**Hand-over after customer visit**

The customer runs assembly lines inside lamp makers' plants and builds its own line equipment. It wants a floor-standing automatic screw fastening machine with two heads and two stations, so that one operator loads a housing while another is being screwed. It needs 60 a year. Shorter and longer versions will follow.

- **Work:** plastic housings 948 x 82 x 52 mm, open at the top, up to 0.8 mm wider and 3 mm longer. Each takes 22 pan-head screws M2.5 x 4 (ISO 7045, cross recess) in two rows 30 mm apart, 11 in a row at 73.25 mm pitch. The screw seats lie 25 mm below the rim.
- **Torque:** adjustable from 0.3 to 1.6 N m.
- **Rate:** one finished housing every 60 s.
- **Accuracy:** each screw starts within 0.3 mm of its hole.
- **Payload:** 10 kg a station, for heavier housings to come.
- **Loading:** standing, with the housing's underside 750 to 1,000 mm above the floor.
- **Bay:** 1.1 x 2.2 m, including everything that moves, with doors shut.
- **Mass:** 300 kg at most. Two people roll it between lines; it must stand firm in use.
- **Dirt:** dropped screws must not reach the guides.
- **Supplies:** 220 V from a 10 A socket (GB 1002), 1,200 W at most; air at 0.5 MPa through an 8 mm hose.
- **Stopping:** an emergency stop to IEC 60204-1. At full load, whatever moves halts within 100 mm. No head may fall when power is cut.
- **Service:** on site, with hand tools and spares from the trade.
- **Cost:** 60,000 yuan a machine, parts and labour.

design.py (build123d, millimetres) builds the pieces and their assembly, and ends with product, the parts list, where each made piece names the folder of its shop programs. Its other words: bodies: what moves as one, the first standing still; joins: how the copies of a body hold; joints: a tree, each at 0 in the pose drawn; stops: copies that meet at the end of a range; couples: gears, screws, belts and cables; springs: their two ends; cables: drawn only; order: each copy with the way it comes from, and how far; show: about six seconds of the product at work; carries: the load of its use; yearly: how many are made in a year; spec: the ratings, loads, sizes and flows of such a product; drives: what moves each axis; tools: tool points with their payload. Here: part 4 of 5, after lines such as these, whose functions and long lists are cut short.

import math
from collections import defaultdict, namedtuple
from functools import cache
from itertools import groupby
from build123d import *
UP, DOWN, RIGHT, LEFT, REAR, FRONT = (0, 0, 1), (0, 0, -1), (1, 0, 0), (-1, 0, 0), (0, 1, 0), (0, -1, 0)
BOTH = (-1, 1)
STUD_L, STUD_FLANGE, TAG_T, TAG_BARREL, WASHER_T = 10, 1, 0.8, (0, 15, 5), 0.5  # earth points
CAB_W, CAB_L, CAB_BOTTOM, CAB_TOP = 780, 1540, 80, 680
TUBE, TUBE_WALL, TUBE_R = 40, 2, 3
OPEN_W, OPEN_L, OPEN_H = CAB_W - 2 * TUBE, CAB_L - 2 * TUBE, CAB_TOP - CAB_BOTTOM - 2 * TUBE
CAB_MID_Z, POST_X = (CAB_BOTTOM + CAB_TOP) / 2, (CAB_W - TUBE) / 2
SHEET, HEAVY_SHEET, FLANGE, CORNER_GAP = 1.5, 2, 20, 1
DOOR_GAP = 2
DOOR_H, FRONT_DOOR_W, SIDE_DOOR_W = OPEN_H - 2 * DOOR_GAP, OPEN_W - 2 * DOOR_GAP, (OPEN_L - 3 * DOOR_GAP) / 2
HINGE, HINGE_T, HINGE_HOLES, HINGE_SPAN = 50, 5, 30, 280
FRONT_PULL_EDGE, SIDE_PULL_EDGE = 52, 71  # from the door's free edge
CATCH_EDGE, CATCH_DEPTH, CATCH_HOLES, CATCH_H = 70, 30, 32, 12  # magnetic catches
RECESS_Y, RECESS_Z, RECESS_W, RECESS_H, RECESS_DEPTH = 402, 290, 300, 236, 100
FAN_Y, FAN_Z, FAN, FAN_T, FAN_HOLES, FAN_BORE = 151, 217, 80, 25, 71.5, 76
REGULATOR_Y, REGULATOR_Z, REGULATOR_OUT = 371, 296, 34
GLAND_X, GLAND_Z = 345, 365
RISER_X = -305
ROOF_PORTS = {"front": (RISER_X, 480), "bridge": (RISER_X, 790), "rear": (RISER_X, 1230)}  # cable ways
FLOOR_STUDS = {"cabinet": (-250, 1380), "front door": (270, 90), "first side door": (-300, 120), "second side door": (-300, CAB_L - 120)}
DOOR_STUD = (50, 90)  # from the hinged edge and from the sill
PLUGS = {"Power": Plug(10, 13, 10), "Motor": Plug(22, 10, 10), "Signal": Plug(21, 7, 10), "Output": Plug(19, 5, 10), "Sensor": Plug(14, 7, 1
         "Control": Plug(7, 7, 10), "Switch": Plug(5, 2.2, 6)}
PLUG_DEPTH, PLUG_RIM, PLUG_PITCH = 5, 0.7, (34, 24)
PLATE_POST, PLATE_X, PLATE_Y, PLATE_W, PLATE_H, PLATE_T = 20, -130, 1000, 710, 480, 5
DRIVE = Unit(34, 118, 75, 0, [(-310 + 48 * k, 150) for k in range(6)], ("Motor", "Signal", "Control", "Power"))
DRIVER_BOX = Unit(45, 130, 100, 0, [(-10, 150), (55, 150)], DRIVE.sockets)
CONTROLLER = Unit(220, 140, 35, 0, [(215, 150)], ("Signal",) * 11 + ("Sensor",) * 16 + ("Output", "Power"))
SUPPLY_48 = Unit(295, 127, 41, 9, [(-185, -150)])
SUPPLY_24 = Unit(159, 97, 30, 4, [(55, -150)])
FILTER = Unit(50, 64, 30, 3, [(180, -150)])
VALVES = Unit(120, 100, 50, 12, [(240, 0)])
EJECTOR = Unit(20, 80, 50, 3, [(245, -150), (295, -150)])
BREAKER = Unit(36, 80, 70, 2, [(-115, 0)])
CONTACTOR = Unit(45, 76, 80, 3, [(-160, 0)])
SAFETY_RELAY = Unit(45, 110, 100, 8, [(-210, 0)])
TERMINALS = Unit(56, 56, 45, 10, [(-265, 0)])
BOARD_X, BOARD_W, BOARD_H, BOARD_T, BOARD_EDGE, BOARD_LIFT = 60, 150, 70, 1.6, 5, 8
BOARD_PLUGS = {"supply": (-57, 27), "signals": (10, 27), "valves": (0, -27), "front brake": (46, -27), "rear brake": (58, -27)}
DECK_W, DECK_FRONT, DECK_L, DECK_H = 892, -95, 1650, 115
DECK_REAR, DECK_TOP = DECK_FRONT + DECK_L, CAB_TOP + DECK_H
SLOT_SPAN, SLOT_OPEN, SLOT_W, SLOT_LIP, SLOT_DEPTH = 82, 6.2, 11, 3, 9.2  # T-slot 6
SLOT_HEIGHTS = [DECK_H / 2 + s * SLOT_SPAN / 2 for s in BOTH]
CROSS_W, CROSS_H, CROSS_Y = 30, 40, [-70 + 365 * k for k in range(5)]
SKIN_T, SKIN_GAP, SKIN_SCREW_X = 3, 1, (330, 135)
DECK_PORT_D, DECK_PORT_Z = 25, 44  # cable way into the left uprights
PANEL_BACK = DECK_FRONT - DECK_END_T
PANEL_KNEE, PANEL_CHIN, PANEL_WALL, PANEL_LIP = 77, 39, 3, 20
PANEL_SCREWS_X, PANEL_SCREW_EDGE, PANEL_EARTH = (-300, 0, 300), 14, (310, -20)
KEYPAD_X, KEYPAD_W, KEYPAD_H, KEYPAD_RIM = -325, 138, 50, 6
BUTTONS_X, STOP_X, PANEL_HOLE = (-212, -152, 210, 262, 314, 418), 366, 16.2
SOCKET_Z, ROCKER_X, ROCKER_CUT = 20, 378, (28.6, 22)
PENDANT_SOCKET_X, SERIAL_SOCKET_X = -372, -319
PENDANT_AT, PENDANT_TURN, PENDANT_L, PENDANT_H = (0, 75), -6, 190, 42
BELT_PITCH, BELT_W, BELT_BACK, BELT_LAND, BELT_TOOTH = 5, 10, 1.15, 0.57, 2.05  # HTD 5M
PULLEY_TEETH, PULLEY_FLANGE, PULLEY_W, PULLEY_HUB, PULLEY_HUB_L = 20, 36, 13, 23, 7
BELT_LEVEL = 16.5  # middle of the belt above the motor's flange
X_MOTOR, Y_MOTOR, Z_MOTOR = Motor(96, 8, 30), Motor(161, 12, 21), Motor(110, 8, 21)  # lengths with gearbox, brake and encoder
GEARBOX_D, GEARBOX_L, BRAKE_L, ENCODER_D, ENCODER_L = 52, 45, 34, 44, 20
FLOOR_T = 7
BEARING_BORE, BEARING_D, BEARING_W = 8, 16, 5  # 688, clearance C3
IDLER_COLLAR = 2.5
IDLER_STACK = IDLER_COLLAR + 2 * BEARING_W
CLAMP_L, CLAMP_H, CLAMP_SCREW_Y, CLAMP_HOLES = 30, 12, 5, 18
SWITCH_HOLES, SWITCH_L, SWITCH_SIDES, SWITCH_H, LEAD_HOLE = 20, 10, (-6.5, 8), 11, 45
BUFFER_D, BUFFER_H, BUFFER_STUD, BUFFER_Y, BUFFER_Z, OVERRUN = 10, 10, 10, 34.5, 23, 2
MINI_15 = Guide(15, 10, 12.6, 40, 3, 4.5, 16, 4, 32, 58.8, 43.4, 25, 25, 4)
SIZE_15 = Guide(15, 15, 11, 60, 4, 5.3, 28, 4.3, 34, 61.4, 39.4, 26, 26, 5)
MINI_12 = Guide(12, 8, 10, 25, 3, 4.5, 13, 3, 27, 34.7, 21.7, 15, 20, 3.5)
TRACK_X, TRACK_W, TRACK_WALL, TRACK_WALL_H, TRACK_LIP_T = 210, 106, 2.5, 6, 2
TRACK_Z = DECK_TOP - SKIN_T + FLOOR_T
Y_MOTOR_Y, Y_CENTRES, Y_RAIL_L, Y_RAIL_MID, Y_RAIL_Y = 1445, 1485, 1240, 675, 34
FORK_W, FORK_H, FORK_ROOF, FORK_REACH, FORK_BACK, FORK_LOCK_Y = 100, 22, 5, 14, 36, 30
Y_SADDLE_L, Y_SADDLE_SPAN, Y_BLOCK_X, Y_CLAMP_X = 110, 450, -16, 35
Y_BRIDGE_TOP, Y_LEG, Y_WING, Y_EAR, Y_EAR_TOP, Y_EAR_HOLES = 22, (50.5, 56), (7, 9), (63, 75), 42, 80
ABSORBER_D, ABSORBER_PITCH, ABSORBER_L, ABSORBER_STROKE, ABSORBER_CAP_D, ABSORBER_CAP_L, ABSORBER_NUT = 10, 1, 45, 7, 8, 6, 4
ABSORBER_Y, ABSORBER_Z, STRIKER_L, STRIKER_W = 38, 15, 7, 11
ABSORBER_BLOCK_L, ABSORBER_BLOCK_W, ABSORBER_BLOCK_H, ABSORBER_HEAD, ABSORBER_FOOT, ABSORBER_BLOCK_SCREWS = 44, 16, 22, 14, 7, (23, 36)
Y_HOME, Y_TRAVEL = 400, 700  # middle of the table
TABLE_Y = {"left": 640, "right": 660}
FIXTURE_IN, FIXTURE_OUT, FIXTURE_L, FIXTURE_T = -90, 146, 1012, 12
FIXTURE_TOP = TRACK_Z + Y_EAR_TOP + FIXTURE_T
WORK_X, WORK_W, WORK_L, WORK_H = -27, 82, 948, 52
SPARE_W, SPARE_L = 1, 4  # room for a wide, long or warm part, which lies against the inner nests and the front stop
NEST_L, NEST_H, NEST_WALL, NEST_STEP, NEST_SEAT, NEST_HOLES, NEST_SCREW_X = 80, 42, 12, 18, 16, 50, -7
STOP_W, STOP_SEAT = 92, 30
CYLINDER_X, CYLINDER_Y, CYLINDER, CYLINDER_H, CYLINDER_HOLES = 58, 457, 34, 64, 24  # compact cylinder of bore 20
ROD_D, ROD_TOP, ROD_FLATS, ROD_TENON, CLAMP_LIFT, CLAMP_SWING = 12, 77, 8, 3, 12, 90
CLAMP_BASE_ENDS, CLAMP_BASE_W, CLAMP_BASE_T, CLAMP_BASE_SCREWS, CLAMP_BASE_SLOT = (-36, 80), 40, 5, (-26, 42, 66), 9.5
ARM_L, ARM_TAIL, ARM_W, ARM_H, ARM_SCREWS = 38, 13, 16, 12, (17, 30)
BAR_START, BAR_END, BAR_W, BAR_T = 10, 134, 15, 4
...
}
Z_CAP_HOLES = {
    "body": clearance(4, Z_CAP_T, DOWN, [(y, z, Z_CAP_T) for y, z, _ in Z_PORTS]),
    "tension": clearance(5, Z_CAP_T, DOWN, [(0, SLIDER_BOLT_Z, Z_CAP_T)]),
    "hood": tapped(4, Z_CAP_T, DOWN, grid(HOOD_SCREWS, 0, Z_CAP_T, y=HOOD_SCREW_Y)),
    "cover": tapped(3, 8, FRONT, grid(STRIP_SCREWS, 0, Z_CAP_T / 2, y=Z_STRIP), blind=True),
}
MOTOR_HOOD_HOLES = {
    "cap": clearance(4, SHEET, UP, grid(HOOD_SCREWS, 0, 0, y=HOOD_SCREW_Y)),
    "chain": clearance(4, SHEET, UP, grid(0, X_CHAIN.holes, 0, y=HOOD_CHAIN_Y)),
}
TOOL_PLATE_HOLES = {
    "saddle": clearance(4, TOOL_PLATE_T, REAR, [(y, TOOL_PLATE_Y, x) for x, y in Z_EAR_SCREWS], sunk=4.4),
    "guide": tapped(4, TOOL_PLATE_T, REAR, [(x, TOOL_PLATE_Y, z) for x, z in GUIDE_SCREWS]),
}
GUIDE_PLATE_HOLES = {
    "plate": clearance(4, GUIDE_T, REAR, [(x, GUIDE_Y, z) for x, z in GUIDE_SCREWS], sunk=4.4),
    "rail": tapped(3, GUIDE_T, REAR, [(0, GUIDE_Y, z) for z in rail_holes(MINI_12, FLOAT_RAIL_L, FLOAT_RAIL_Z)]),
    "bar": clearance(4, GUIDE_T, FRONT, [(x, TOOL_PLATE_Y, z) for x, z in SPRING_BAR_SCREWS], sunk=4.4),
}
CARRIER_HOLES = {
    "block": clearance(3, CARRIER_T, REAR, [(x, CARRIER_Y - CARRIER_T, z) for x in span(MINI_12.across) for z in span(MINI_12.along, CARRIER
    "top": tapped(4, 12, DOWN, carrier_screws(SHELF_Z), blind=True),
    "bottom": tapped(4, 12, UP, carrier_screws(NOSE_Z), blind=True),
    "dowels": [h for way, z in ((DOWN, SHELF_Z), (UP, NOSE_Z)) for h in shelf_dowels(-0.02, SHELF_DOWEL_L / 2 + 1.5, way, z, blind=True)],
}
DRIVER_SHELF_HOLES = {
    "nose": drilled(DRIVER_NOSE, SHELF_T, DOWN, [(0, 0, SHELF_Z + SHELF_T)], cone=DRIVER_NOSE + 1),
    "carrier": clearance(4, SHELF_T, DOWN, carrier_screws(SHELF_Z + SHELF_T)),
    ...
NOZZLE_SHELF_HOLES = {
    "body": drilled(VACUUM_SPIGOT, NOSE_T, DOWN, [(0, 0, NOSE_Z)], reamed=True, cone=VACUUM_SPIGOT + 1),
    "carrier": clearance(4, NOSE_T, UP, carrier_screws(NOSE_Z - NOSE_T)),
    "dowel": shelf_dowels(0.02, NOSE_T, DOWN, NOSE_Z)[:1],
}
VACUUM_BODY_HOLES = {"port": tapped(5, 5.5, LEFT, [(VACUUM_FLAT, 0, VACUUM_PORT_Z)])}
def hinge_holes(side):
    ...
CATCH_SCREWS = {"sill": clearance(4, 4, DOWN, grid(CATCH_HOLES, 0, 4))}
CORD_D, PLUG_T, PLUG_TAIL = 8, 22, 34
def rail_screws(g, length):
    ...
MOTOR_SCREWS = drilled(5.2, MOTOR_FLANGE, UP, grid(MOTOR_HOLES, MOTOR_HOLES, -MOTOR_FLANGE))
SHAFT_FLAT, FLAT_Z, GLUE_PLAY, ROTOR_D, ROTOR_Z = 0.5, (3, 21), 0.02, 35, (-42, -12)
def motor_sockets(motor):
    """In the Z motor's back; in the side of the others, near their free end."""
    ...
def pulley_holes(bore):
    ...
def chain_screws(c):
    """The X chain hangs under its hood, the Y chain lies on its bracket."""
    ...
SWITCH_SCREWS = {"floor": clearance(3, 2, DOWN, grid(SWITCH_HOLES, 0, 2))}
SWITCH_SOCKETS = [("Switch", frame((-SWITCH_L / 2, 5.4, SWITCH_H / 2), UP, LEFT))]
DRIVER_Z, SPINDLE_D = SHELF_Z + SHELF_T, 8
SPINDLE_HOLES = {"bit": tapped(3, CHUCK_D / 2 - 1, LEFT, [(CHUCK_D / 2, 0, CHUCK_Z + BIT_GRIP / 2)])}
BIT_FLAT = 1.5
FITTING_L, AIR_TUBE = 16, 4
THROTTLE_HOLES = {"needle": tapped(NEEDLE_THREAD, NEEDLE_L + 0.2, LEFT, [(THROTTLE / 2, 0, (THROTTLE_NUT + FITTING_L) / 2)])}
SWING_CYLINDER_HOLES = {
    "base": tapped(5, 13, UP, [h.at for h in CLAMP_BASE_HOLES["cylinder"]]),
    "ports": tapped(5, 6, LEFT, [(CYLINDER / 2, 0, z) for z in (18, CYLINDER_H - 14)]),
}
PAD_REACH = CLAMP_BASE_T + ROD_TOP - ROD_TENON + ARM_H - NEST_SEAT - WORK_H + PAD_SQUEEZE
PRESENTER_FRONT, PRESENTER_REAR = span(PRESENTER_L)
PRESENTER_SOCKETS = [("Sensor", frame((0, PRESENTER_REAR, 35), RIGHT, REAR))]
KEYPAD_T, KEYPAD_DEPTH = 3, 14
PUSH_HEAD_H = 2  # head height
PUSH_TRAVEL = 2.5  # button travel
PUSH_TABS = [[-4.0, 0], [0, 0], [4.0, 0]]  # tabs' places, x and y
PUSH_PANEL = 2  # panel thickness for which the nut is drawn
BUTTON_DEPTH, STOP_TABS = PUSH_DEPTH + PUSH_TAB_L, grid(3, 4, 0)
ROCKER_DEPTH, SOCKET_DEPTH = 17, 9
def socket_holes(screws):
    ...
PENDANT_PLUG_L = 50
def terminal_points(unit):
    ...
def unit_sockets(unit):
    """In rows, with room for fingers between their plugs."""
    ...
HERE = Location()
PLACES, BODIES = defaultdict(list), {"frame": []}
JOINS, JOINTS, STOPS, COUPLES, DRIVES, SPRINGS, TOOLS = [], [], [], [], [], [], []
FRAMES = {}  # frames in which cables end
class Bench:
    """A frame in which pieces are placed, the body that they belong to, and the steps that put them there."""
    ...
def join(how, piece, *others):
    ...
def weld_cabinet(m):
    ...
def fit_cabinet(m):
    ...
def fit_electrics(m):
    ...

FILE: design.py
def build_panel(panel):
    shell = panel.put("Control panel")
    panel.screw("Button screw M4x10", PANEL_HOLES["earth"])
    panel.earth("panel", frame((*PANEL_EARTH, PANEL_WALL), REAR, UP), "Nut M4")
    slope, apron = panel.within(SLOPE), panel.within(APRON)
    keypad = slope.within(Pos(KEYPAD_X, 0))
    join("snap", keypad.put("Keypad"), shell)
    membrane = keypad.also("Keypad keys", Pos(Z=KEYPAD_T - 0.5))
    join("glue", membrane, "Keypad-1", keypad.also("Counter display", Pos(-32, 7, KEYPAD_T)))  # self-adhesive, with its window
    slope.put("Button body", *[Pos(x, 0) for x in BUTTONS_X])
    for k, x in enumerate(BUTTONS_X, 1):
        slope.also("Push button", Pos(x, 0), body=f"button {k}")
        slope.joint(f"button {k}", "slide", f"button {k}", DOWN, (x, 0, PUSH_HEAD_H), range=[0, PUSH_TRAVEL])
    slope.put("Stop base", Pos(STOP_X, 0))
    slope.also("Stop head", Pos(STOP_X, 0))
    slope.put("Button nut", *[Pos(x, 0, PUSH_PANEL - PANEL_WALL) for x in BUTTONS_X], way=DOWN, travel=BUTTON_DEPTH)
    slope.put("Stop nut", frame((STOP_X, 0, -PANEL_WALL), RIGHT, DOWN), way=DOWN, travel=BUTTON_DEPTH)
    join("snap", apron.put("Rocker housing", Pos(ROCKER_X, 0)), shell)
    apron.also("Rocker", Pos(ROCKER_X, 0))
    for piece, (x, screws) in zip(("Pendant socket", "Serial socket"), SOCKETS):
        apron.put(piece, Pos(x, 0))
        apron.screw("Button screw M3x6", socket_holes(screws)["panel"], Pos(x, 0))
    for end, side in (("left", -1), ("right", 1)):
        panel.put("Panel cap", frame((side * (DECK_W + SHEET) / 2 - SHEET / 2, 0, 0), REAR, RIGHT), way=(side, 0, 0))
        panel.screw("Button screw M3x8", PANEL_HOLES[end], rise=SHEET)


def build_deck(m):
    for piece, side in (("Left deck beam", -1), ("Right deck beam", 1)):
        beam, bolts = m.within(frame((side * DECK_W / 2, 0, CAB_TOP), (0, side, 0), UP)), deck_beam_holes(side)["cabinet"]
        beam.line(beam.put(piece), deck_beam_holes(side)["cables"])
        beam.put("Cap screw M8x20", *[frame((*h.at[:2], -TUBE_WALL), RIGHT, DOWN) for h in bolts], way=DOWN, travel=60)
        beam.put("Nut M8", *map(mouth, bolts), travel=15)
        beam.earth(piece, frame(deck_beam_holes(side)["earth"][0].at, (0, side, 0), UP), "Button screw M4x6")
        m.put("Slot nut", *[frame((side * (DECK_W / 2 - SLOT_LIP), y, CAB_TOP + z), REAR, (side, 0, 0))
                            for middle in UPRIGHTS_Y for y in span(UPRIGHT_BOLTS, middle) for z in SLOT_HEIGHTS], way=REAR, travel=1000)
    rear, front = frame((0, DECK_REAR, CAB_TOP), LEFT, REAR), frame((0, DECK_FRONT, CAB_TOP), RIGHT, FRONT)
    for piece, at in (("Deck rear plate", rear), ("Deck front plate", front)):
        m.within(at).put(piece)
        m.screw("Countersunk screw M5x16", DECK_END_HOLES["beams"], at)
    panel = m.aside(FRAMES["panel"])
    build_panel(panel)
    m.mount(panel, "control panel", FRONT)
    m.screw("Cap screw M4x10", DECK_FRONT_HOLES["panel"], front)
    soffit = m.within(Pos(Z=CAB_TOP - SKIN_T))
    soffit.put("Deck soffit", way=DOWN)
    soffit.screw("Button screw M4x8", DECK_SOFFIT_HOLES["screws"])
    for y in CROSS_Y:
        bar = m.within(Pos(0, y, DECK_TOP - SKIN_T))
        bar.put("Cross member")
        bar.screw("Countersunk screw M6x50", CROSS_MEMBER_HOLES["ends"])
    skin = m.within(Pos(Z=DECK_TOP - SKIN_T))
    for piece, side in (("Left skin", -1), ("Right skin", 1)):
        sheet, holes = skin.aside(), side_skin_holes(side)
        wall = sheet.put(piece)
        sheet.captive("Clinch nut", "press", wall, holes["chain"])
        sheet.line(wall, holes["tubes"])
        skin.mount(sheet, piece.lower())
        skin.screw("Countersunk screw M3x10", holes["screws"])
    sheet = skin.aside()
    wall = sheet.put("Middle skin")
    sheet.captive("Clinch nut", "press", wall, MIDDLE_SKIN_HOLES["presenters"])
    sheet.line(wall, MIDDLE_SKIN_HOLES["leads"])
    skin.mount(sheet, "middle skin")
    skin.screw("Countersunk screw M3x10", MIDDLE_SKIN_HOLES["screws"])
    for head, side in zip(HEAD_X, BOTH):
        fit_presenter(m.within(frame((0, BRIDGE_Y + side * PRESENTER_OFFSET, DECK_TOP), (-side, 0, 0), UP)), f"{head} presenter")

def fit_presenter(deck, name):
    run, rise = PRESENTER_SLOPE[1] - PRESENTER_SLOPE[0], PRESENTER_H - PRESENTER_STEP
    base = deck.aside()
    base.put("Presenter base")
    presenter = base.within(Pos(Z=PRESENTER_BASE_T))
    case = presenter.put("Presenter")
    for piece in ("Presenter escapement", "Presenter sensor", "Presenter lid"):
        presenter.also(piece)
    face = presenter.within(frame((63, PRESENTER_FRONT + sum(PRESENTER_SLOPE) / 2, PRESENTER_STEP + rise / 2), RIGHT, (0, -rise, run)))
    face.also("Presenter keys", Pos(0, -7))
    face.also("Presenter display", Pos(Z=0.5))
    base.screw("Countersunk screw M4x16", PRESENTER_BASE_HOLES["presenter"])
    deck.mount(base, name)
    deck.put("Button screw M4x12", *[Pos(x, y, PRESENTER_BASE_T) for x, y, _ in PRESENTER_SLOTS], travel=14)  # locked with the nozzle down over a screw
    FRAMES[name], = presenter.plug(case, PRESENTER_SOCKETS)


# Rated and peak N, and mm a second. X and Z: 1.9 and 1.2 N m at standstill and two thirds of that at speed, on the pulley's pitch radius.
# Y: 0.6 N m at 1440 rpm through 3:1, which leaves a loaded table 13 times the rotor's inertia; its drive limits the peak to the belt's preload.
AXIS_DRIVES = {"Axis": (X_MOTOR, 79, 119, 800), "Y": (Y_MOTOR, 105, 140, 800), "Z": (Z_MOTOR, 50, 75, 250)}


def fit_motor(flange, axis, kind):
    """Motor and pulley, from behind the plate whose face is z = 0."""
    size, rated, peak, speed = AXIS_DRIVES[kind]
    unit = flange.aside()
    turning = unit.within(body=f"{axis} rotor")
    motor, rotor = unit.put(f"{kind} motor"), turning.also(f"{kind} rotor")
    if kind == "Z":
        unit.also("Z brake")
    case = unit.also("Z encoder") if kind == "Z" else motor
    pulley = turning.put("Y pulley" if kind == "Y" else "Pulley")
    for holes, flat in zip(pulley_holes(size.shaft).values(), (SHAFT_FLAT, 0)):
        turning.screw("Set screw M4x6", holes, rise=(size.shaft - PULLEY_HUB) / 2 - flat + 6)
    flange.mount(unit, f"{axis} motor", DOWN)
    flange.screw("Cap screw M5x12", MOTOR_SCREWS)
    flange.joint(f"{axis} motor", "hinge", turning.body, UP)
    DRIVES.append({"joint": axis, "by": [motor, rotor], "rated": rated, "peak": peak, "speed": speed, "brake": kind == "Z"})
    return case, rotor, pulley


def fit_support(mount, axis, rotor):
    """It centres itself on the shaft before its screws are tightened."""
    support, seat = mount.aside(), Pos(Z=SUPPORT_H - SUPPORT_SEAT)
    bridge = support.put("Shaft support")
    join("press", support.put("Bearing outer ring", seat, travel=20), bridge)
    join("glue", support.also("Bearing inner ring", seat, body=f"{axis} rotor"), rotor)  # medium retaining compound
    mount.mount(support, f"{axis} support", travel=50)
    mount.screw("Cap screw M4x25", SHAFT_SUPPORT_HOLES["screws"])


def fit_idler(seat, axis, screw):
    unit = seat.aside()
    turning = unit.within(body=f"{axis} idler")
    idler = turning.put("Idler", Pos(Z=IDLER_COLLAR + BEARING_W))
    for z in (IDLER_COLLAR, IDLER_COLLAR + BEARING_W):
        join("press", turning.put("Bearing outer ring", Pos(Z=z), travel=20), idler)
        unit.also("Bearing inner ring", Pos(Z=z))
    unit.put("Idler shaft", way=DOWN, travel=30)
    seat.mount(unit, f"{axis} idler", travel=50)
    seat.put(screw, Pos(Z=IDLER_STACK), travel=30)
    seat.joint(f"{axis} idler", "hinge", turning.body, UP, (0, 0, IDLER_COLLAR + BEARING_W))
    return idler


def couple_belt(axis, belt, pulley, idler, clamp):
    COUPLES.append({"follows": f"{axis} motor", "drive": axis, "ratio": -360 / (PULLEY_TEETH * BELT_PITCH), "between": [pulley, clamp], "belt": belt})
    COUPLES.append({"follows": f"{axis} idler", "drive": f"{axis} motor", "between": [idler, pulley], "belt": belt})


def fit_switch(floor, axis, holes, turn=0):
    switch = floor.within(Pos((Vector(holes["switch"][0].at) + Vector(holes["switch"][1].at)) / 2) * Rot(Z=turn))
    case = switch.put("Home switch")
    switch.screw("Button screw M3x8", SWITCH_SCREWS["floor"])
    FRAMES[f"{axis} switch"] = switch.at
    FRAMES[f"{axis} switch plug"], = switch.plug(case, SWITCH_SOCKETS)


def fit_buffers(floor, places):
    for stop in map(floor.within, places):
        stop.put("Buffer block")
        stop.screw("Cap screw M4x25", BUFFER_BLOCK_HOLES["screws"])
        stop.put("Buffer", *map(mouth, BUFFER_BLOCK_HOLES["buffer"]), way=LEFT, travel=BUFFER_STUD + 2)


def fit_absorbers(track):
    seat = frame((0, 0, ABSORBER_Z), REAR, LEFT)
    for stop in map(track.within, ABSORBER_PLACES):
        stop.put("Absorber block")
        stop.screw("Countersunk screw M5x16", ABSORBER_BLOCK_HOLES["screws"])
        stop.put("Shock absorber", seat, way=RIGHT, travel=ABSORBER_L)
        stop.put("Absorber nut", seat * Pos(Z=-ABSORBER_HEAD - ABSORBER_NUT), way=RIGHT, travel=ABSORBER_L)


def fit_clamp(saddle, at):
    seat = saddle.within(at)
    clamp = seat.put("Belt clamp", path=[seat.way((0, -2 * BELT_TOOTH, 0)), seat.way((0, 0, 150))])  # it goes down beside the belt, then onto its teeth
    saddle.screw("Countersunk screw M4x16", BELT_CLAMP_HOLES["screws"], at)
    return clamp


def fit_flag(saddle, x, y):
    flag = saddle.within(frame((x, y, SADDLE_LEG), REAR, DOWN))
    flag.put("Home flag")
    flag.screw("Button screw M4x6", FLAG_HOLES["screws"])


def build_track(m, table, side):
    axis, body, middle = f"Y {table}", f"{table} table", Y_MOTOR_Y - TABLE_Y[table]
    track = m.within(frame((side * TRACK_X, Y_MOTOR_Y, TRACK_Z), FRONT, UP))
    base = track.aside()
    base.line(base.put("Track base"), TRACK_BASE_HOLES["lead"])
    saddles = span(Y_SADDLE_SPAN, middle)
    for y in span(2 * Y_RAIL_Y):
        base.put("Y rail", Pos(Y_RAIL_MID, y))
        base.screw("Cap screw M3x12", rail_screws(MINI_15, Y_RAIL_L)[::3], Pos(Y_RAIL_MID, y))
        base.within(body=body).put("Y block", *[Pos(x + Y_BLOCK_X, y) for x in saddles], way=RIGHT, travel=1100)
    motor, _, pulley = fit_motor(base.within(Pos(Z=-FLOOR_T)), axis, "Y")
    track.mount(base, f"{table} track", travel=350)
    track.screw("Countersunk screw M5x16", TRACK_BASE_HOLES["deck"])
    by_the_side_door = [[0, -2 * PLUG_DEPTH, 0], [0, 0, -2 * TUBE], [-CAB_W, 0, 0]]
    FRAMES[f"{axis} motor"], = track.within(Pos(Z=-FLOOR_T)).plug(motor, motor_sockets(Y_MOTOR), path=by_the_side_door)
    fit_switch(track, axis, TRACK_BASE_HOLES, 180)
    fit_absorbers(track)
    fork = track.aside(Pos(Y_CENTRES, 0))
    fork.put("Idler fork")
    idler = fit_idler(fork.within(frame((0, 0, FORK_H - FORK_ROOF), RIGHT, DOWN)), axis, "Button screw M5x18")
    track.mount(fork, f"{table} fork")
    belt = track.put("Y belt", Pos(Z=BELT_LEVEL - FLOOR_T), in_place="wound")
    ends = [Location((x, 0), turn) for x, turn in zip(TRACK_ENDS, (180, 0))]
    for at in ends:
        track.put("Track end", at)
        track.screw("Cap screw M4x25", TRACK_END_HOLES["screws"], at)
    for x, which in zip(saddles, ("rear", "front")):
        saddle = track.aside(Pos(x, 0), body)
        bridge = saddle.put("Y saddle")
        join("glue", saddle.put("Glide pad", Pos(Y_BLOCK_X, 0, Y_BRIDGE_TOP)), bridge)  # self-adhesive; bears the long cover
        if which == "rear":
            clamp = fit_clamp(saddle, frame((Y_CLAMP_X, 0, MINI_15.top), LEFT, DOWN))
        else:
            fit_flag(saddle, Y_CLAMP_X, CLAMP_SCREW_Y)
        track.mount(saddle, f"{table} {which} saddle")
        track.within(body=body).screw("Cap screw M3x6", Y_SADDLE_HOLES["blocks"], Pos(x, 0))
    track.screw("Button screw M4x30", TRACK_END_HOLES["tension"], ends[1])  # the X and Y belts are set to 70 N a strand
    track.screw("Cap screw M4x12", TRACK_BASE_HOLES["fork"], rise=FORK_SEAT)
    track.put("Track cover")
    for holes in TRACK_COVER_HOLES.values():
        track.screw("Button screw M3x8", holes)
    couple_belt(axis, belt, pulley, idler, clamp)
    return track.joint(axis, "slide", body, LEFT, (middle - Y_SADDLE_SPAN, 0, MINI_15.h), range=[Y_HOME - TABLE_Y[table], Y_HOME + Y_TRAVEL - TABLE_Y[table]], after=RAISED)


def build_swing_clamp(fixture, name, y, is_open):
    swing = -math.copysign(CLAMP_SWING, y)
    lift, turn = CLAMP_LIFT * is_open, swing * is_open
    clamp = fixture.aside(Pos(CYLINDER_X, y, FIXTURE_T))
    clamp.put("Clamp base")
    cylinder = clamp.within(Pos(Z=CLAMP_BASE_T))
    piston = cylinder.within(Location((0, 0, lift), (0, 0, turn)), name)
    by = [cylinder.put("Swing cylinder"), piston.also("Swing rod")]
    clamp.screw("Countersunk screw M5x16", CLAMP_BASE_HOLES["cylinder"])
    lower, upper = (cylinder.within(frame(h.at, UP, RIGHT)) for h in SWING_CYLINDER_HOLES["ports"])
    upper.put("Air fitting")
    lower.put("Throttle")
    lower.also("Throttle knob", frame(THROTTLE_HOLES["needle"][0].at, REAR, RIGHT))
    arm = piston.within(Pos(Z=ROD_TOP - ROD_TENON))
    arm.put("Clamp arm")
    arm.screw("Cap screw M5x12", CLAMP_ARM_HOLES["rod"])
    bar = arm.within(Pos(Z=ARM_H))
    bar.put("Clamp bar")
    bar.screw("Cap screw M4x12", CLAMP_BAR_HOLES["arm"])
    for which, x, lead in zip(("far", "near"), PADS_X, (PAD_LEAD, 0)):
        pad = bar.aside(Pos(x, 0))
        pad.put("Pad stud", Pos(Z=-PAD_REACH - lead))
        pad.also("Clamp pad", Pos(Z=-PAD_REACH - lead))
        pad.put("Thin nut M4", Pos(Z=-THIN_NUT))
        bar.mount(pad, f"{name} {which} pad", DOWN, 30)
    bar.put("Wing nut", *[Pos(x, 0, BAR_T) for x in PADS_X])
    fixture.mount(clamp, name)
    fixture.put("Cap screw M5x16", *[Pos(CYLINDER_X + x, y, FIXTURE_T + CLAMP_BASE_T) for x in CLAMP_BASE_SCREWS], travel=20)
    cylinder.joint(name, "screw", name, UP, (0, 0, CYLINDER_H), pitch=360 * CLAMP_LIFT / swing, range=sorted((-turn, swing - turn)))
    DRIVES.append({"joint": name, "by": by, "rated": 0.76, "peak": 0.92, "speed": 300})
    FRAMES[name] = cylinder.at


def build_fixture(m, table, side, slide):
    fixture = m.within(frame((side * TRACK_X, TABLE_Y[table], TRACK_Z + Y_EAR_TOP), (side, 0, 0), UP), f"{table} table")
    saddles = len(PLACES["Y saddle"])
    for h in FIXTURE_PLATE_HOLES["dowels"]:
        join("press", fixture.put("Dowel", Pos(h.at) * Pos(Z=-DOWEL_L / 2)), f"Y saddle-{saddles - (side * h.at[1] > 0)}")
    edged = fixture.aside()
    plate = edged.put("Fixture plate")
    edged.put("Edge strip", Pos(FIXTURE_IN, 0), way=LEFT)
    edged.screw("Countersunk screw M3x10", EDGE_STRIP_HOLES["screws"], Pos(FIXTURE_IN, 0))
    fixture.mount(edged, f"{table} fixture plate", travel=250)
    fixture.screw("Cap screw M5x16", FIXTURE_PLATE_HOLES["saddles"])
    top, nests = fixture.within(Pos(Z=FIXTURE_T)), []
    for piece, places, seat in (("Nest", NEST_PLACES, NEST_SEAT), ("End stop", STOP_PLACES, STOP_SEAT)):
        for at in places:
            nests.append(top.put(piece, at))
            top.screw("Cap screw M5x20", nest_holes(seat)["screws"], at)
    for at in leaf_places(side):
        top.put("Work leaf", at)
        top.screw("Button screw M4x8", LEAF_HOLES["screws"], at)
    if table == "left":
        join("rests", top.put("Workpiece", Pos(WORK_X, -side * SPARE_L / 2, NEST_SEAT)), *nests[:len(NEST_PLACES)])
    for end, y in (("front", -side * CYLINDER_Y), ("rear", side * CYLINDER_Y)):
        build_swing_clamp(fixture, f"{table} {end} clamp", y, (table, end) == ("right", "rear"))
    guard = fixture.within(frame((FIXTURE_OUT + SHEET, 0, FIXTURE_T / 2), UP, LEFT))
    guard.put("Tube guard", way=DOWN)
    guard.screw("Button screw M4x10", TUBE_GUARD_HOLES["guard"])
    bracket = fixture.within(frame((FIXTURE_OUT + SHEET, -side * BRACKET_Y, FIXTURE_T / 2), UP, RIGHT))
    bracket.put("Chain bracket")
    bracket.screw("Button screw M4x12", CHAIN_BRACKET_HOLES["plate"])
    chain = m.within(frame((side * (TRACK_X + Y_CHAIN_X), y_chain_anchor(table), DECK_TOP), FRONT, UP))
    slide["flexes"] = chain.put("Y chain", way=(0, side, 0))  # the rails guide; the chain only rolls along on its hinged links
    chain.screw("Button screw M4x8", chain_screws(Y_CHAIN)["fixed"])
    end, holes = chain.within(body=fixture.body), chain_screws(Y_CHAIN)["moving"]
    end.screw("Button screw M4x12", holes)
    end.put("Lock nut M4", *[frame(h.at, REAR, DOWN) * Pos(Z=CHAIN_WALL + BRACKET_T) for h in holes], way=DOWN, travel=10)
    FRAMES[f"{table} chain"] = chain.at
    TOOLS.append({"on": plate, "at": top.point(WORK_X, 0, NEST_SEAT), "payload_kg": 10})


def fit_axis(floor, axis, body, kind, rail_l, home, travel, centres, middle, holes):
    """Rail, drive, idler, saddle and belt of an X or Z axis."""
    moving, rail_mid = floor.within(Pos(middle, 0), body), home + travel / 2
    floor.put(f"{kind} rail", Pos(rail_mid, 0))
    floor.screw("Cap screw M4x16", rail_screws(SIZE_15, rail_l), Pos(rail_mid, 0))
    moving.put(f"{kind} block", *[Pos(x, 0) for x in span(BLOCK_SPAN)], way=LEFT, travel=middle + SADDLE_L)
    fit_switch(floor, axis, holes)
    fit_buffers(floor, buffer_places(home + travel + SADDLE_L / 2))
    mount = floor.aside()
    mount.put("Motor mount")
    mount.put("Buffer", *map(mouth, MOTOR_MOUNT_HOLES["buffers"]), way=RIGHT)
    case, rotor, pulley = fit_motor(mount.within(Pos(Z=MOUNT_LIFT)), axis, "Z" if kind == "Z" else "Axis")
    floor.mount(mount, f"{axis} drive")
    floor.screw("Cap screw M4x35", MOTOR_MOUNT_HOLES["legs"])
    slider = floor.aside(Pos(centres, 0))
    slider.put("Idler slider")
    idler = fit_idler(slider.within(Pos(Z=SLIDER_H)), axis, "Button screw M5x25")
    floor.mount(slider, f"{axis} slider")
    saddle = moving.aside()
    saddle.put(f"{kind} saddle")
    fit_flag(saddle, 0, FLAG_Y)
    floor.mount(saddle, f"{axis} saddle")
    moving.screw("Countersunk screw M4x10", SADDLE_HOLES["blocks"])
    belt = floor.put(f"{kind} belt", Pos(Z=MOUNT_LIFT + BELT_LEVEL), in_place="wound")
    floor.screw("Cap screw M4x12", holes["slider"], rise=SLIDER_FOOT)
    couple_belt(axis, belt, pulley, idler, fit_clamp(moving, Pos(Z=SADDLE_FLOOR)))
    return case, rotor


def upright_frame(side, y):
    return frame((side * DECK_W / 2, y, CAB_TOP), UP, (side, 0, 0))


def build_bridge(m, head, facing):
    axis, middle, holes, y = f"X {head}", HEAD_X[head] - X_MOTOR_X, x_beam_holes(head), UPRIGHTS_Y[facing > 0]
    bridge = m.aside()
    beam = bridge.within(frame((X_MOTOR_X, BRIDGE_Y + facing * BEAM_SEAT, BEAM_Z), RIGHT, (0, facing, 0)))
    beam.line(beam.put(f"{head.title()} beam"), holes["lead"] + holes["cables"] + holes["motor lead"])
    motor, rotor = fit_axis(beam, axis, f"{head} head", "X", X_RAIL_L, X_HOME, X_TRAVEL, X_CENTRES, middle, holes)
    fit_support(beam.within(Pos(Z=MOUNT_H)), axis, rotor)
    FRAMES[f"{axis} motor"], = beam.within(Pos(Z=MOUNT_LIFT)).plug(motor, motor_sockets(X_MOTOR))
    anchor = beam.within(Pos(ANCHOR_X, 0))
    anchor.put("Tension block")
    anchor.screw("Cap screw M4x25", TENSION_BLOCK_HOLES["screws"])
    anchor.screw("Hex screw M5x30", TENSION_BLOCK_HOLES["tension"])  # a spanner reaches it with only the cover off
    for side in BOTH:
        upright = bridge.within(upright_frame(side, y))
        if side < 0:
            lined = upright.aside()
            wall = lined.put("Upright")
            lined.line(wall, [h for h in UPRIGHT_HOLES["beam cables"] if h.at[1] * facing < 0])
            join("press", lined.put("Upright bush", Pos(DECK_PORT_Z, 0, UPRIGHT_INNER), travel=UPRIGHT_INNER + 2), wall)
            upright.mount(lined, f"{head} cable upright")
        else:
            upright.put("Upright")
        upright.screw("Cap screw M4x20", UPRIGHT_HOLES["beam"])
        cap = upright.within(frame((UPRIGHT_H, 0, 0), REAR, RIGHT))
        cap.put("Upright cap")
        cap.screw("Button screw M3x8", UPRIGHT_CAP_HOLES["screws"])
    cover = beam.within(Pos(-X_MOTOR_X, 0, BEAM_FRONT))
    strip = cover.put("X cover")
    cover.screw("Button screw M4x12", X_COVER_HOLES["screws"])
    if head == "front":
        join("glue", cover.put("Rating plate", Pos(RATING_X, 0, STRIP_H)), strip)  # self-adhesive
    m.mount(bridge, f"{head} bridge", travel=700)
    for side in BOTH:
        m.screw("Cap screw M6x14", UPRIGHT_HOLES["deck"], upright_frame(side, y))
    return beam.joint(axis, "slide", f"{head} head", RIGHT, (X_HOME, 0, SIZE_15.h), range=[X_HOME - middle, X_HOME + X_TRAVEL - middle], after=RAISED)


def build_head(m, head, facing, slide):
    axis, drop = f"Z {head}", Z_DROP[head]
    unit = m.within(frame((HEAD_X[head], BRIDGE_Y + facing * Z_SEAT, Z_MOTOR_Z), DOWN, (0, facing, 0)), f"{head} head")
    unit.line(unit.put("Z body"), Z_BODY_HOLES["lead"])
    unit.screw("Countersunk screw M5x16", Z_BODY_HOLES["saddle"])
    encoder, _ = fit_axis(unit, axis, f"{head} slide", "Z", Z_RAIL_L, Z_HOME, Z_TRAVEL, Z_CENTRES, drop, Z_BODY_HOLES)
    for at in (frame((Z_START, 0, 0), FRONT, LEFT), frame((Z_END, 0, 0), REAR, RIGHT)):
        cap = unit.within(at)
        cap.put("Z cap", way=REAR)
        cap.screw("Button screw M4x16", Z_CAP_HOLES["body"])
    cap.screw("Button screw M5x25", Z_CAP_HOLES["tension"])  # set to 75 N on both strands together, which the motor's bearings are rated for
    unit.put("Z cover", Pos(Z=Z_STRIP))
    unit.screw("Button screw M3x12", Z_COVER_HOLES["screws"], Pos(Z=Z_STRIP))
    chain = m.within(Pos(x_chain_anchor(head), BRIDGE_Y + facing * X_CHAIN_Y, BEAM_TOP))
    # the rail guides; the chain only rolls along on its hinged links
    slide["flexes"] = chain.put("X chain", path=[[0, -facing * ENCODER_L, 0], [0, 0, 150]])
    chain.screw("Button screw M4x8", chain_screws(X_CHAIN)["fixed"])
    hood = unit.within(frame((Z_START - Z_CAP_T - SHEET, 0, 0), REAR, RIGHT))
    hood.put("Motor hood", way=DOWN)
    hood.screw("Button screw M4x8", MOTOR_HOOD_HOLES["cap"])
    hood.screw("Button screw M4x10", MOTOR_HOOD_HOLES["chain"])
    hood.put("Lock nut M4", *[Pos(h.at) * Pos(Z=SHEET + CHAIN_WALL) for h in MOTOR_HOOD_HOLES["chain"]], path=[[0, 0, -8], [-Z_W, 0, 0]])
    FRAMES[f"{axis} motor"], FRAMES[f"{head} brake"] = unit.within(Pos(Z=MOUNT_LIFT)).plug(encoder, motor_sockets(Z_MOTOR))
    unit.joint(axis, "slide", f"{head} slide", LEFT, (drop, 0, SIZE_15.h), range=[drop - Z_HOME - Z_TRAVEL, drop - Z_HOME], after=CLAMPS_CLEAR)
    FRAMES[f"{head} chain"] = chain.at
    build_tool(unit.within(frame((drop - TOOL_RISE, 0, BIT_REACH - Z_SEAT), REAR, LEFT), f"{head} slide"), head)


def fit_nozzle(vacuum, head):
    name, seat = f"{head} nozzle", COLLAR_Z + COLLAR_H
    chamber = vacuum.put("Vacuum body")
    vacuum.put("Bit bush", Pos(Z=BUSH_Z))  # the chuck keeps it in its pocket
    vacuum.put("Air fitting", mouth(VACUUM_BODY_HOLES["port"][0]), way=RIGHT)
    sleeve = vacuum.aside(body=name)
    tube, collar = sleeve.put("Nozzle tube", Pos(Z=TIP_Z - NOSE_Z)), sleeve.put("Nozzle collar", Pos(Z=COLLAR_Z))
    join("solder", collar, tube)  # tin-silver solder, which leaves the drawn tube hard
    holder = sleeve.within(body=vacuum.body)
    nut, spring = holder.put("Nozzle nut", Pos(Z=-NOSE_T), way=DOWN), holder.put("Nozzle spring", Pos(Z=seat))
    vacuum.mount(sleeve, name, DOWN)
    vacuum.joint(name, "slide", name, UP, (0, 0, -NOSE_T), range=[0, NOZZLE_STROKE])
    STOPS.extend([{"joint": name, "at": 0, "between": [collar, nut]}, {"joint": name, "at": NOZZLE_STROKE, "between": [tube, chamber]}])
    SPRINGS.append({"copy": spring, "from": [vacuum.body, vacuum.point(z=CHAMBER_TOP)], "to": [name, vacuum.point(z=seat)]})


def build_tool(tool, head):
    floating, spindle = tool.within(body=f"{head} float"), tool.within(body=f"{head} spindle")
    tool.put("Tool plate", way=FRONT)
    tool.screw("Cap screw M4x16", TOOL_PLATE_HOLES["saddle"])

    guide = tool.aside()
    guide.put("Guide plate")
    rail = guide.within(frame((0, GUIDE_Y, FLOAT_RAIL_Z), UP, FRONT))
    rail.put("Float rail")
    rail.screw("Cap screw M3x8", rail_screws(MINI_12, FLOAT_RAIL_L))
    rail.within(body=floating.body).put("Float block", Pos(CARRIER_Z - FLOAT_RAIL_Z, 0), way=LEFT)
    bar = guide.put("Spring bar", way=FRONT)
    guide.screw("Cap screw M4x12", GUIDE_PLATE_HOLES["bar"])
    tool.mount(guide, f"{head} guide", FRONT)
    tool.screw("Cap screw M4x12", GUIDE_PLATE_HOLES["plate"])
    tool.joint(floating.body, "slide", floating.body, UP, (0, CARRIER_Y, CARRIER_Z), range=[0, FLOAT])

    bracket = floating.aside()
    turning = bracket.within(body=spindle.body)
    carrier = bracket.put("Carrier")
    for h in CARRIER_HOLES["dowels"]:
        join("press", bracket.put("Shelf dowel", Pos(h.at) * Pos(Z=-SHELF_DOWEL_L / 2), way=-Vector(h.way), travel=SHELF_DOWEL_L), carrier)
    shelf = bracket.put("Driver shelf")
    bracket.screw("Cap screw M4x20", DRIVER_SHELF_HOLES["carrier"])
    driver = bracket.put("Driver flange", Pos(Z=DRIVER_Z))
    for piece in ("Driver motor", "Driver cap", "Driver plug"):
        bracket.also(piece, Pos(Z=DRIVER_Z))
    shaft = turning.also("Spindle")
    bracket.screw("Cap screw M4x16", DRIVER_SHELF_HOLES["driver"])
    bit = turning.put("Bit", way=DOWN)
    turning.screw("Set screw M3x4", SPINDLE_HOLES["bit"], rise=BIT_FLAT + 4 - CHUCK_D / 2)
    nose = bracket.aside()
    nose.put("Nozzle shelf")
    fit_nozzle(nose.within(Pos(Z=NOSE_Z)), head)
    bracket.mount(nose, f"{head} nose", DOWN)
    bracket.screw("Cap screw M4x20", NOZZLE_SHELF_HOLES["carrier"])
    tool.mount(bracket, f"{head} driver", path=[tool.way((0, 0, FLOAT - 1)), tool.way((0, -100, 0))])
    floating.screw("Cap screw M3x8", CARRIER_HOLES["block"])

    for side in BOTH:
        seat = (side * FLOAT_POST_X, FLOAT_POST_Y)
        spring = tool.put("Float spring", Pos(*seat, DRIVER_Z), way=(side, 0, 0), travel=40)
        post = floating.put("Float post", Pos(*seat, DRIVER_Z), travel=60)
        SPRINGS.append({"copy": spring, "from": [tool.body, tool.point(*seat, SPRING_BAR_Z)], "to": [floating.body, tool.point(*seat, DRIVER_Z)]})
    STOPS.extend([{"joint": floating.body, "at": 0, "between": [post, bar]}, {"joint": floating.body, "at": FLOAT, "between": [shelf, bar]}])
    floating.joint(spindle.body, "hinge", spindle.body, DOWN, (0, 0, DRIVER_Z))
    DRIVES.append({"joint": spindle.body, "by": [driver, shaft], "rated": 0.6, "peak": 1.6, "speed": 6000})
    TOOLS.append({"on": bit, "at": tool.point(0, 0, BIT_TIP), "payload_kg": 0.01})  # beyond its own driver, a head carries only a screw
    FRAMES[f"{head} tool"] = tool.at

def hang_door(m, name, piece, w, pull_edge, at):
    opening = m.within(at)
    sill = -math.copysign(OPEN_H / 2, opening.way(REAR)[2])
    inward = Vector(opening.way(UP))
    magnets = []
    for level, up in ((sill, UP), (-sill, DOWN)):
        catch = m.within(frame(opening.point(w / 2 - CATCH_EDGE, level, CATCH_DEPTH), inward.cross(Vector(up)), up))
        magnets.append(catch.put("Door catch", way=FRONT))
        catch.screw("Button screw M4x12", CATCH_SCREWS["sill"])
    leaf = opening.aside(body=name)
    panel = leaf.put(piece)
    hinges = [frame((-(w + DOOR_GAP) / 2, y, 0), LEFT, DOWN) for y in span(HINGE_SPAN)]
    leaf.captive("Clinch nut", "press", panel, door_holes(w)["hinges"])
    stud = Pos(DOOR_STUD[0] - w / 2, sill - math.copysign(DOOR_STUD[1], sill), SHEET)
    join("weld", leaf.put("Weld stud", stud), panel)
    leaf.earth(name, stud * frame((0, 0, STUD_FLANGE), FRONT, UP), "Nut M4")
    join("snap", leaf.put("Door pull", frame((w / 2 - pull_edge, 0, 0), LEFT, DOWN), way=DOWN), panel)
    opening.mount(leaf, name, DOWN)
    for hinge in map(opening.within, hinges):
        leaves = [hinge.put("Hinge frame leaf"), hinge.also("Hinge door leaf", body=name)]
        hinge.screw("Countersunk screw M4x16", hinge_holes(1)["screws"])
        hinge.within(body=name).screw("Countersunk screw M4x10", hinge_holes(-1)["screws"])
    opening.joint(name, "hinge", name, REAR, (-(w + DOOR_GAP) / 2, 0, -HINGE_T), range=[0, 180])
    STOPS.extend([{"joint": name, "at": 0, "between": [panel, magnets[0]]}, {"joint": name, "at": 180, "between": leaves[::-1]}])


PLUG_AT = frame((CAB_W / 2 - 52, 500, RECESS_Z - RECESS_H / 2 + PLUG_T), REAR, DOWN)


def build_machine():
    m = Bench(HERE, "frame", [])
    weld_cabinet(m)
    fit_cabinet(m)
    build_deck(m)
    fit_electrics(m)
    for table, side in zip(TABLE_Y, BOTH):
        build_fixture(m, table, side, build_track(m, table, side))
    slides = [build_bridge(m, head, facing) for head, facing in zip(HEAD_X, BOTH)]
    for side in BOTH:
        tie = m.within(frame((side * DECK_W / 2, BRIDGE_Y, CAB_TOP + TIE_HEIGHT), REAR, (-side, 0, 0)))
        tie.put("Tie plate")
        tie.screw("Button screw M5x10", TIE_PLATE_HOLES["screws"])
    for head, facing, slide in zip(HEAD_X, BOTH, slides):
        build_head(m, head, facing, slide)
    hang_door(m, "front door", "Front door", FRONT_DOOR_W, FRONT_PULL_EDGE, frame((0, 0, CAB_MID_Z), LEFT, REAR))
    for name, side in (("first side door", -1), ("second side door", 1)):
        hang_door(m, name, "Side door", SIDE_DOOR_W, SIDE_PULL_EDGE, frame((-CAB_W / 2, (CAB_L + side * (SIDE_DOOR_W + DOOR_GAP)) / 2, CAB_MID_Z), (0, -side, 0), RIGHT))
    pendant = m.within(FRAMES["pendant"])
    join("rests", pendant.put("Pendant"), "Middle skin-1")
    pendant.also("Pendant keys", Pos(Z=PENDANT_H))
    pendant.also("Pendant display", Pos(0, 138, PENDANT_H))
    join("press", m.within(FRAMES["panel"] * APRON).put("Pendant plug", Pos(PENDANT_SOCKET_X, 0)), "Pendant socket-1")
    join("rests", m.put("Mains plug", PLUG_AT, way=RIGHT), "Recess box-1")
    return m.steps


RAISED = {f"Z {head}": drop - Z_HOME for head, drop in Z_DROP.items()}
CLAMPS_CLEAR = {"Y left": 115}  # the table first takes its clamp from under the rear bit
FRAMES.update(wall=frame((CAB_W / 2, SERVICE_WALL_Y, CAB_MID_Z), FRONT, LEFT), recess=frame((RECESS_X, RECESS_Y, RECESS_Z), REAR, RIGHT),
              plate=frame((PLATE_X, PLATE_Y, CAB_MID_Z), FRONT, LEFT), panel=Pos(0, PANEL_BACK, CAB_TOP),
              pendant=Location((*PENDANT_AT, DECK_TOP), (0, 0, PENDANT_TURN)))
ORDER = build_machine()


# ---------------------------------------------------------------- cables and air lines

CABLES, TAKEN = [], defaultdict(int)
POWER_D, MOTOR_D, LEAD_D, SIGNAL_D, WIRE_D, HOSE_D = 7, 6, 4, 3, 1.5, 8
BEND, LOOM_DEPTH = 3.15, 140  # least bend in diameters; the loom stands clear of the deepest unit
SHEATH, GREY, RED, BLUE, WHITE = "black rubber", "grey plastic", "#b03028 plastic", "#3a78d0 plastic", "#d8dee6 plastic"
EARTH = "#9ab82c plastic"
POLES = ((-1.2, RED), (1.2, SHEATH))
LANE_Z = CAB_TOP + DECK_PORT_Z  # between the roof and the cross members


def spots(at, *points):
    return [(at * Pos(*p)).position for p in points]


def run(body, d, *corners):
    """Straight runs between corners, each corner rounded."""
    points = [Vector(p) for p, _ in groupby(tuple(round(v, 2) for v in corner) for corner in corners)]
    ways = [(b - a).normalized() for a, b in zip(points, points[1:])]
    marks = [(points[0], ways[0])]
    for corner, into, out in zip(points[1:], ways, ways[1:]):
        reach = BEND * d * math.tan(math.radians(into.get_angle(out)) / 2)
        if reach > 0.001:
            reach = max(reach, d / 2)
            marks += [(corner - into * reach, into), (corner + out * reach, out)]
    return [(body, *mark) for mark in marks + [(points[-1], ways[-1])]]


def drape(body, first, last, *points):
    """A free length that curves through the points, and the ways in which it starts and ends."""
    points = [Vector(p) for p in points]
    ways = [(b - a).normalized() + (c - b).normalized() for a, b, c in zip(points, points[1:], points[2:])]
    return [(body, p, Vector(way).normalized()) for p, way in zip(points, [first, *ways, last])]


def cable(d, finish, *lengths):
    CABLES.append({"d": d, "finish": finish, "through": [[body, [round(v, 2) for v in p], [round(v, 4) for v in way]] for marks in lengths for body, p, way in marks]})


def next_free(place):
    TAKEN[place] += 1
    return TAKEN[place] - 1


def terminal(unit, k=0):
    """The next free terminal on a unit's face, on the electrical plate."""
    (x, y), (u, v) = unit.places[k], terminal_points(unit)[next_free(unit.places[k])]
    return x + u, y + v, unit.depth


def unit_plug(unit, kind, k=0):
    """The back of a unit's next free plug of a kind."""
    (x, y), sockets = unit.places[k], [at for name, at in unit_sockets(unit) if name == kind]
    return tuple(sockets[next_free((x, y, kind))].position + (x, y, PLUGS[kind].length))


def to_plug(name, lead_in):
    return spots(FRAMES[name], (0, 0, lead_in), (0, 0, 0))


def board_plug(name):
    return BOARD_X + BOARD_PLUGS[name][0], BOARD_PLUGS[name][1], BOARD_LIFT + BOARD_T


def jumper(d, finish, a, b):
    """A lead between two terminals of the electrical plate."""
    level = LOOM_DEPTH + next_free("jumper") % 8 * LEAD_D
    elbow = [(a[0], b[1], level)] * (min(abs(a[0] - b[0]), abs(a[1] - b[1])) > 2 * BEND * d + 2)
    cable(d, finish, run("frame", d, *spots(FRAMES["plate"], a, (*a[:2], level), *elbow, (*b[:2], level), b)))


def feed(a, b):
    """Plus and minus from a supply."""
    for off, finish in POLES:
        jumper(SIGNAL_D, finish, *[(x + off, y + off, z) for x, y, z in (a, b)])


GROMMET_PLACES = sorted(((i * 7.5, j * 7.5) for i in range(-2, 3) for j in range(-2, 3)), key=lambda p: math.hypot(*p))


def riser(start, port, z=LANE_Z):
    """From a terminal along the side doors and up through a grommet in the roof."""
    start, (dx, dy) = spots(FRAMES["plate"], start)[0], GROMMET_PLACES[next_free(port)]
    x, y = ROOF_PORTS[port][0] + dx, ROOF_PORTS[port][1] + dy
    return [start, Vector(x, start.Y, start.Z), Vector(x, y, CAB_TOP - TUBE - 10), Vector(x, y, z)]


def to_tag(name, lead_in):
    """Straight down into the barrel of an earth point's tag."""
    return spots(FRAMES[f"{name} earth"], Vector(TAG_BARREL) + (0, 0, lead_in), TAG_BARREL)


def wire_earths():
    x, y, _ = ELECTRICAL_PLATE_HOLES["earth"][0].at
    jumper(LEAD_D, EARTH, terminal(TERMINALS), tuple(Vector(x, y, WASHER_T) + TAG_BARREL))
    start, (above, tag) = spots(FRAMES["plate"], terminal(TERMINALS))[0], to_tag("cabinet floor", 100)
    cable(LEAD_D, EARTH, run("frame", LEAD_D, start, (tag.X, start.Y, start.Z), above, tag))
    for name, by_way_of in (("Left deck beam", []), ("Right deck beam", []), ("panel", [(0, 200, LANE_Z), (PANEL_EARTH[0] - TAG_BARREL[1], -20, LANE_Z)])):
        tag = to_tag(name, 0)[1]
        cable(LEAD_D, EARTH, run("frame", LEAD_D, *riser(terminal(TERMINALS), "front"), *by_way_of, (tag.X, tag.Y, LANE_Z), tag))
    for name in list(FLOOR_STUDS)[1:]:  # a loop long enough for the door's half turn
        (crest, foot), (out, end) = to_tag(f"{name} floor", 130), to_tag(name, 25)
        inward = (out - end).normalized()
        cable(LEAD_D, EARTH, [("frame", foot, UP), ("frame", crest + inward * 40, UP), ("frame", crest + (0, 0, 40), -inward),
                              (name, out + inward * 20 + (0, 0, 35), DOWN), (name, end, -inward)])


def wire_cabinet():
    def from_plate(start, to):
        return [*spots(FRAMES["plate"], start, (*start[:2], LOOM_DEPTH + 40)), (PLATE_X - LOOM_DEPTH - 40, *to)]

    # the mains cord hangs in coils over the regulator
    tail = spots(PLUG_AT, (0, PLUG_TAIL, PLUG_T / 2))[0]
    coils = [(CAB_W / 2 + 5 + 2.2 * (11 - 4 * turn - k), REGULATOR_Y + r * math.cos(k * math.pi / 2), RECESS_Z + 112 - drop + drop * math.sin(k * math.pi / 2))
             for turn, (r, drop) in enumerate(((135, 160), (120, 125), (110, 110))) for k in range(4)]
    gland_y = RECESS_Y + RECESS_W / 2
    cable(CORD_D, SHEATH, drape("frame", RIGHT, REAR, tail, *coils, (CAB_W / 2 - 8, REGULATOR_Y + 70, RECESS_Z - 70), (GLAND_X, REGULATOR_Y + 95, RECESS_Z + 30), (GLAND_X, gland_y - 30, GLAND_Z)),
          run("frame", CORD_D, (GLAND_X, gland_y, GLAND_Z), (GLAND_X, gland_y + 50, GLAND_Z), *from_plate(terminal(TERMINALS), (gland_y + 50, GLAND_Z))[::-1]))
    for a, b in ((TERMINALS, BREAKER), (FILTER, SUPPLY_24), (FILTER, CONTACTOR), (CONTACTOR, SUPPLY_48)):
        jumper(POWER_D, SHEATH, terminal(a), terminal(b))
    enables = [terminal(SAFETY_RELAY)]
    for unit in (DRIVE, DRIVER_BOX):
        for k in range(len(unit.places)):
            feed(terminal(SUPPLY_48), unit_plug(unit, "Power", k))
            jumper(LEAD_D, GREY, unit_plug(CONTROLLER, "Signal"), unit_plug(unit, "Signal", k))
            enables.append(unit_plug(unit, "Control", k))
            jumper(SIGNAL_D, GREY, *enables[-2:])
    for end in (unit_plug(CONTROLLER, "Power"), terminal(SAFETY_RELAY)):
        feed(terminal(SUPPLY_24), end)
    feed(terminal(SAFETY_RELAY), board_plug("supply"))
    jumper(LEAD_D, GREY, unit_plug(CONTROLLER, "Output"), board_plug("signals"))
    for end in (terminal(SAFETY_RELAY), terminal(EJECTOR, 0), terminal(EJECTOR, 1)):
        jumper(LEAD_D, GREY, unit_plug(CONTROLLER, "Sensor"), end)
    jumper(SIGNAL_D, GREY, terminal(SAFETY_RELAY), terminal(CONTACTOR))
    jumper(MOTOR_D, GREY, board_plug("valves"), terminal(VALVES))
    x, y, z = terminal(SUPPLY_24)
    for off, finish in POLES:
        cable(2, finish, run("frame", 2, *from_plate((x, y + off, z), (FAN_Y, FAN_Z + off)), (CAB_W / 2 - SHEET - FAN_T, FAN_Y, FAN_Z + off)))
    air_x = RECESS_X + HEAVY_SHEET + REGULATOR_OUT
    cable(HOSE_D, BLUE, run("frame", HOSE_D, *from_plate(terminal(VALVES), (AIR_PORT_Y, REGULATOR_Z)), (air_x, AIR_PORT_Y, REGULATOR_Z), (air_x, REGULATOR_Y + 22, REGULATOR_Z)))
    for k in range(len(EJECTOR.places)):
        jumper(AIR_TUBE, BLUE, terminal(VALVES), terminal(EJECTOR, k))


def wire_deck():
    def to_window(source, x):
        way, x = riser(source, "front"), max(-ROCKER_X - 5, min(x, ROCKER_X + 5))
        return [*way, Vector(way[-1].X, 200, LANE_Z), Vector(x, -20, LANE_Z), Vector(x, PANEL_BACK + 5, LANE_Z)]

    def to_panel(d, source, x, *inside):
        cable(d, SHEATH if d == POWER_D else GREY, run("frame", d, *to_window(source, x), *inside))

    def to_contact(source, x, tabs):
        """A pair of wires to the two tabs of a contact."""
        start, *way, _ = to_window(source, x)
        way.append(Vector(way[-1].X, PANEL_BACK - 12, LANE_Z))
        for side, finish, (u, v, *_) in zip(BOTH, (GREY, SHEATH), tabs):
            off = side * WIRE_D / 2
            cable(WIRE_D, finish, run("frame", WIRE_D, start + (0, 0, off), *[p + (off, 0, off) for p in way],
                                      *spots(panel * SLOPE, (x + u, v, -BUTTON_DEPTH - 9), (x + u, v, -BUTTON_DEPTH))))

    panel = FRAMES["panel"]
    for x in BUTTONS_X:
        to_contact(terminal(SAFETY_RELAY) if x == BUTTONS_X[-1] else unit_plug(CONTROLLER, "Sensor"), x, PUSH_TABS[:2])
    for tabs in (STOP_TABS[::2], STOP_TABS[1::2]):
        to_contact(terminal(SAFETY_RELAY), STOP_X, tabs)
    to_panel(SIGNAL_D, unit_plug(CONTROLLER, "Signal"), KEYPAD_X, (KEYPAD_X, PANEL_BACK - 12, LANE_Z),
             *spots(panel * SLOPE, (KEYPAD_X, 0, -BUTTON_DEPTH - 9), (KEYPAD_X, 0, -KEYPAD_DEPTH)))
    for x, unit in zip(span(10, ROCKER_X), (BREAKER, FILTER)):
        to_panel(POWER_D, terminal(unit), x, *spots(panel * APRON, (x, 5, -ROCKER_DEPTH)))
    for x, _ in SOCKETS:
        to_panel(LEAD_D, unit_plug(CONTROLLER, "Signal"), x, *spots(panel * APRON, (x, 0, -SOCKET_DEPTH)))
    for head, side in zip(HEAD_X, BOTH):
        y, end = BRIDGE_Y + side * LEAD_D, FRAMES[f"{head} presenter"].position
        cable(LEAD_D, SHEATH, run("frame", LEAD_D, *riser(unit_plug(CONTROLLER, "Sensor"), "bridge"), (0, y, LANE_Z), (0, y, end.Z), end))
    # the pendant's lead lies over the panel and in coils on the deck
    top = DECK_TOP + POWER_D / 2 + 0.5
    coils = [p for k, (wide, near) in enumerate(((144, -95), (105, -90), (95, -105)))
             for p in ((wide * 0.6, near, 4 + 7 * k + 20 * (k == 0)), (wide, near + 50, 36 - 8 * k), (88 - 6 * k, 130, 8 + 7 * k), (0, 290 - 12 * k, 4 + 7 * k),
                       (-88 + 6 * k, 130, 6 + 7 * k), (-62, -75, 4 + 7 * k))]
    cable(POWER_D, SHEATH, drape("frame", FRONT, -Plane(FRAMES["pendant"]).y_dir, *spots(panel * APRON, (PENDANT_SOCKET_X, 0, PENDANT_PLUG_L), (PENDANT_SOCKET_X + 36, 12, PENDANT_PLUG_L + 30)),
                                 (-260, -185, DECK_TOP - 42), (-170, -142, DECK_TOP - 8), (-60, -124, DECK_TOP + 2), (10, -85, top + 3),
                                 *spots(FRAMES["pendant"], *coils[:-3], (72, 205, 24), (36, 240, 21), (0, PENDANT_L, PENDANT_H / 2))))


def switch_lead(axis, below):
    """Up through the floor of an axis, to its home switch."""
    return spots(FRAMES[f"{axis} switch"], (-LEAD_HOLE, 0, -below), (-LEAD_HOLE, 0, 8)) + to_plug(f"{axis} switch plug", 10)


def chain_bend(body, chain, c, lane):
    """Round the bend of a cable chain."""
    turns = [k * math.pi / 4 for k in range(5)]
    points = spots(chain, *[(c.lower + c.radius * math.sin(a), lane, c.h / 2 + c.radius * (1 - math.cos(a))) for a in turns])
    return [(body, p, Plane(chain).x_dir * math.cos(a) + Vector(UP) * math.sin(a)) for p, a in zip(points, turns)]


def wire_table(table, side, k):
    axis, body = f"Y {table}", f"{table} table"
    start, (corner, end) = spots(FRAMES["plate"], unit_plug(DRIVE, "Motor", k))[0], to_plug(f"{axis} motor", 22)
    cable(MOTOR_D, SHEATH, run("frame", MOTOR_D, start, (RISER_X, start.Y, start.Z), (RISER_X, corner.Y, start.Z), corner, end))
    cable(SIGNAL_D, GREY, run("frame", SIGNAL_D, *riser(unit_plug(CONTROLLER, "Sensor"), "front"), *switch_lead(axis, TRACK_Z - LANE_Z)))
    c, chain, over_ledge = Y_CHAIN, FRAMES[f"{table} chain"], DECK_TOP - 25
    low, high, end = c.h / 2, c.h / 2 + 2 * c.radius, c.lower - c.upper
    for n, (which, port) in enumerate((which, port) for which in ("front", "rear") for port in SWING_CYLINDER_HOLES["ports"]):
        u = side * (n - 1.5) * (AIR_TUBE + 0.3)
        x, clamp = side * (TRACK_X + Y_CHAIN_X) + u, FRAMES[f"{table} {which} clamp"]
        way = riser(terminal(VALVES), "rear")
        fitting = spots(clamp, *[(port.at[0] + FITTING_L + out, 0, port.at[2]) for out in (18, 0)])
        turn = spots(chain, (end - 40 - 5 * n, u, high - c.sag))[0]
        along = (fitting[0].X, turn.Y + 70 * (which == "rear"), FIXTURE_TOP + 25 + 5 * (n % 2))
        cable(AIR_TUBE, WHITE,
              run("frame", AIR_TUBE, *way, (u, way[-1].Y, LANE_Z), (u, Y_CHAIN_PORT, LANE_Z), (side * 100, Y_CHAIN_PORT, over_ledge - side * u), (x, Y_CHAIN_PORT, over_ledge - side * u),
                  (x, Y_CHAIN_PORT, DECK_TOP + low), *spots(chain, (CHAIN_LINK, u, low))),
              chain_bend(body, chain, c, u)[:-1],
              run(body, AIR_TUBE, *spots(chain, (c.lower, u, high), (end + CHAIN_TONGUE / 2 + CHAIN_LINK, u, high - c.sag)), turn, along, *fitting))
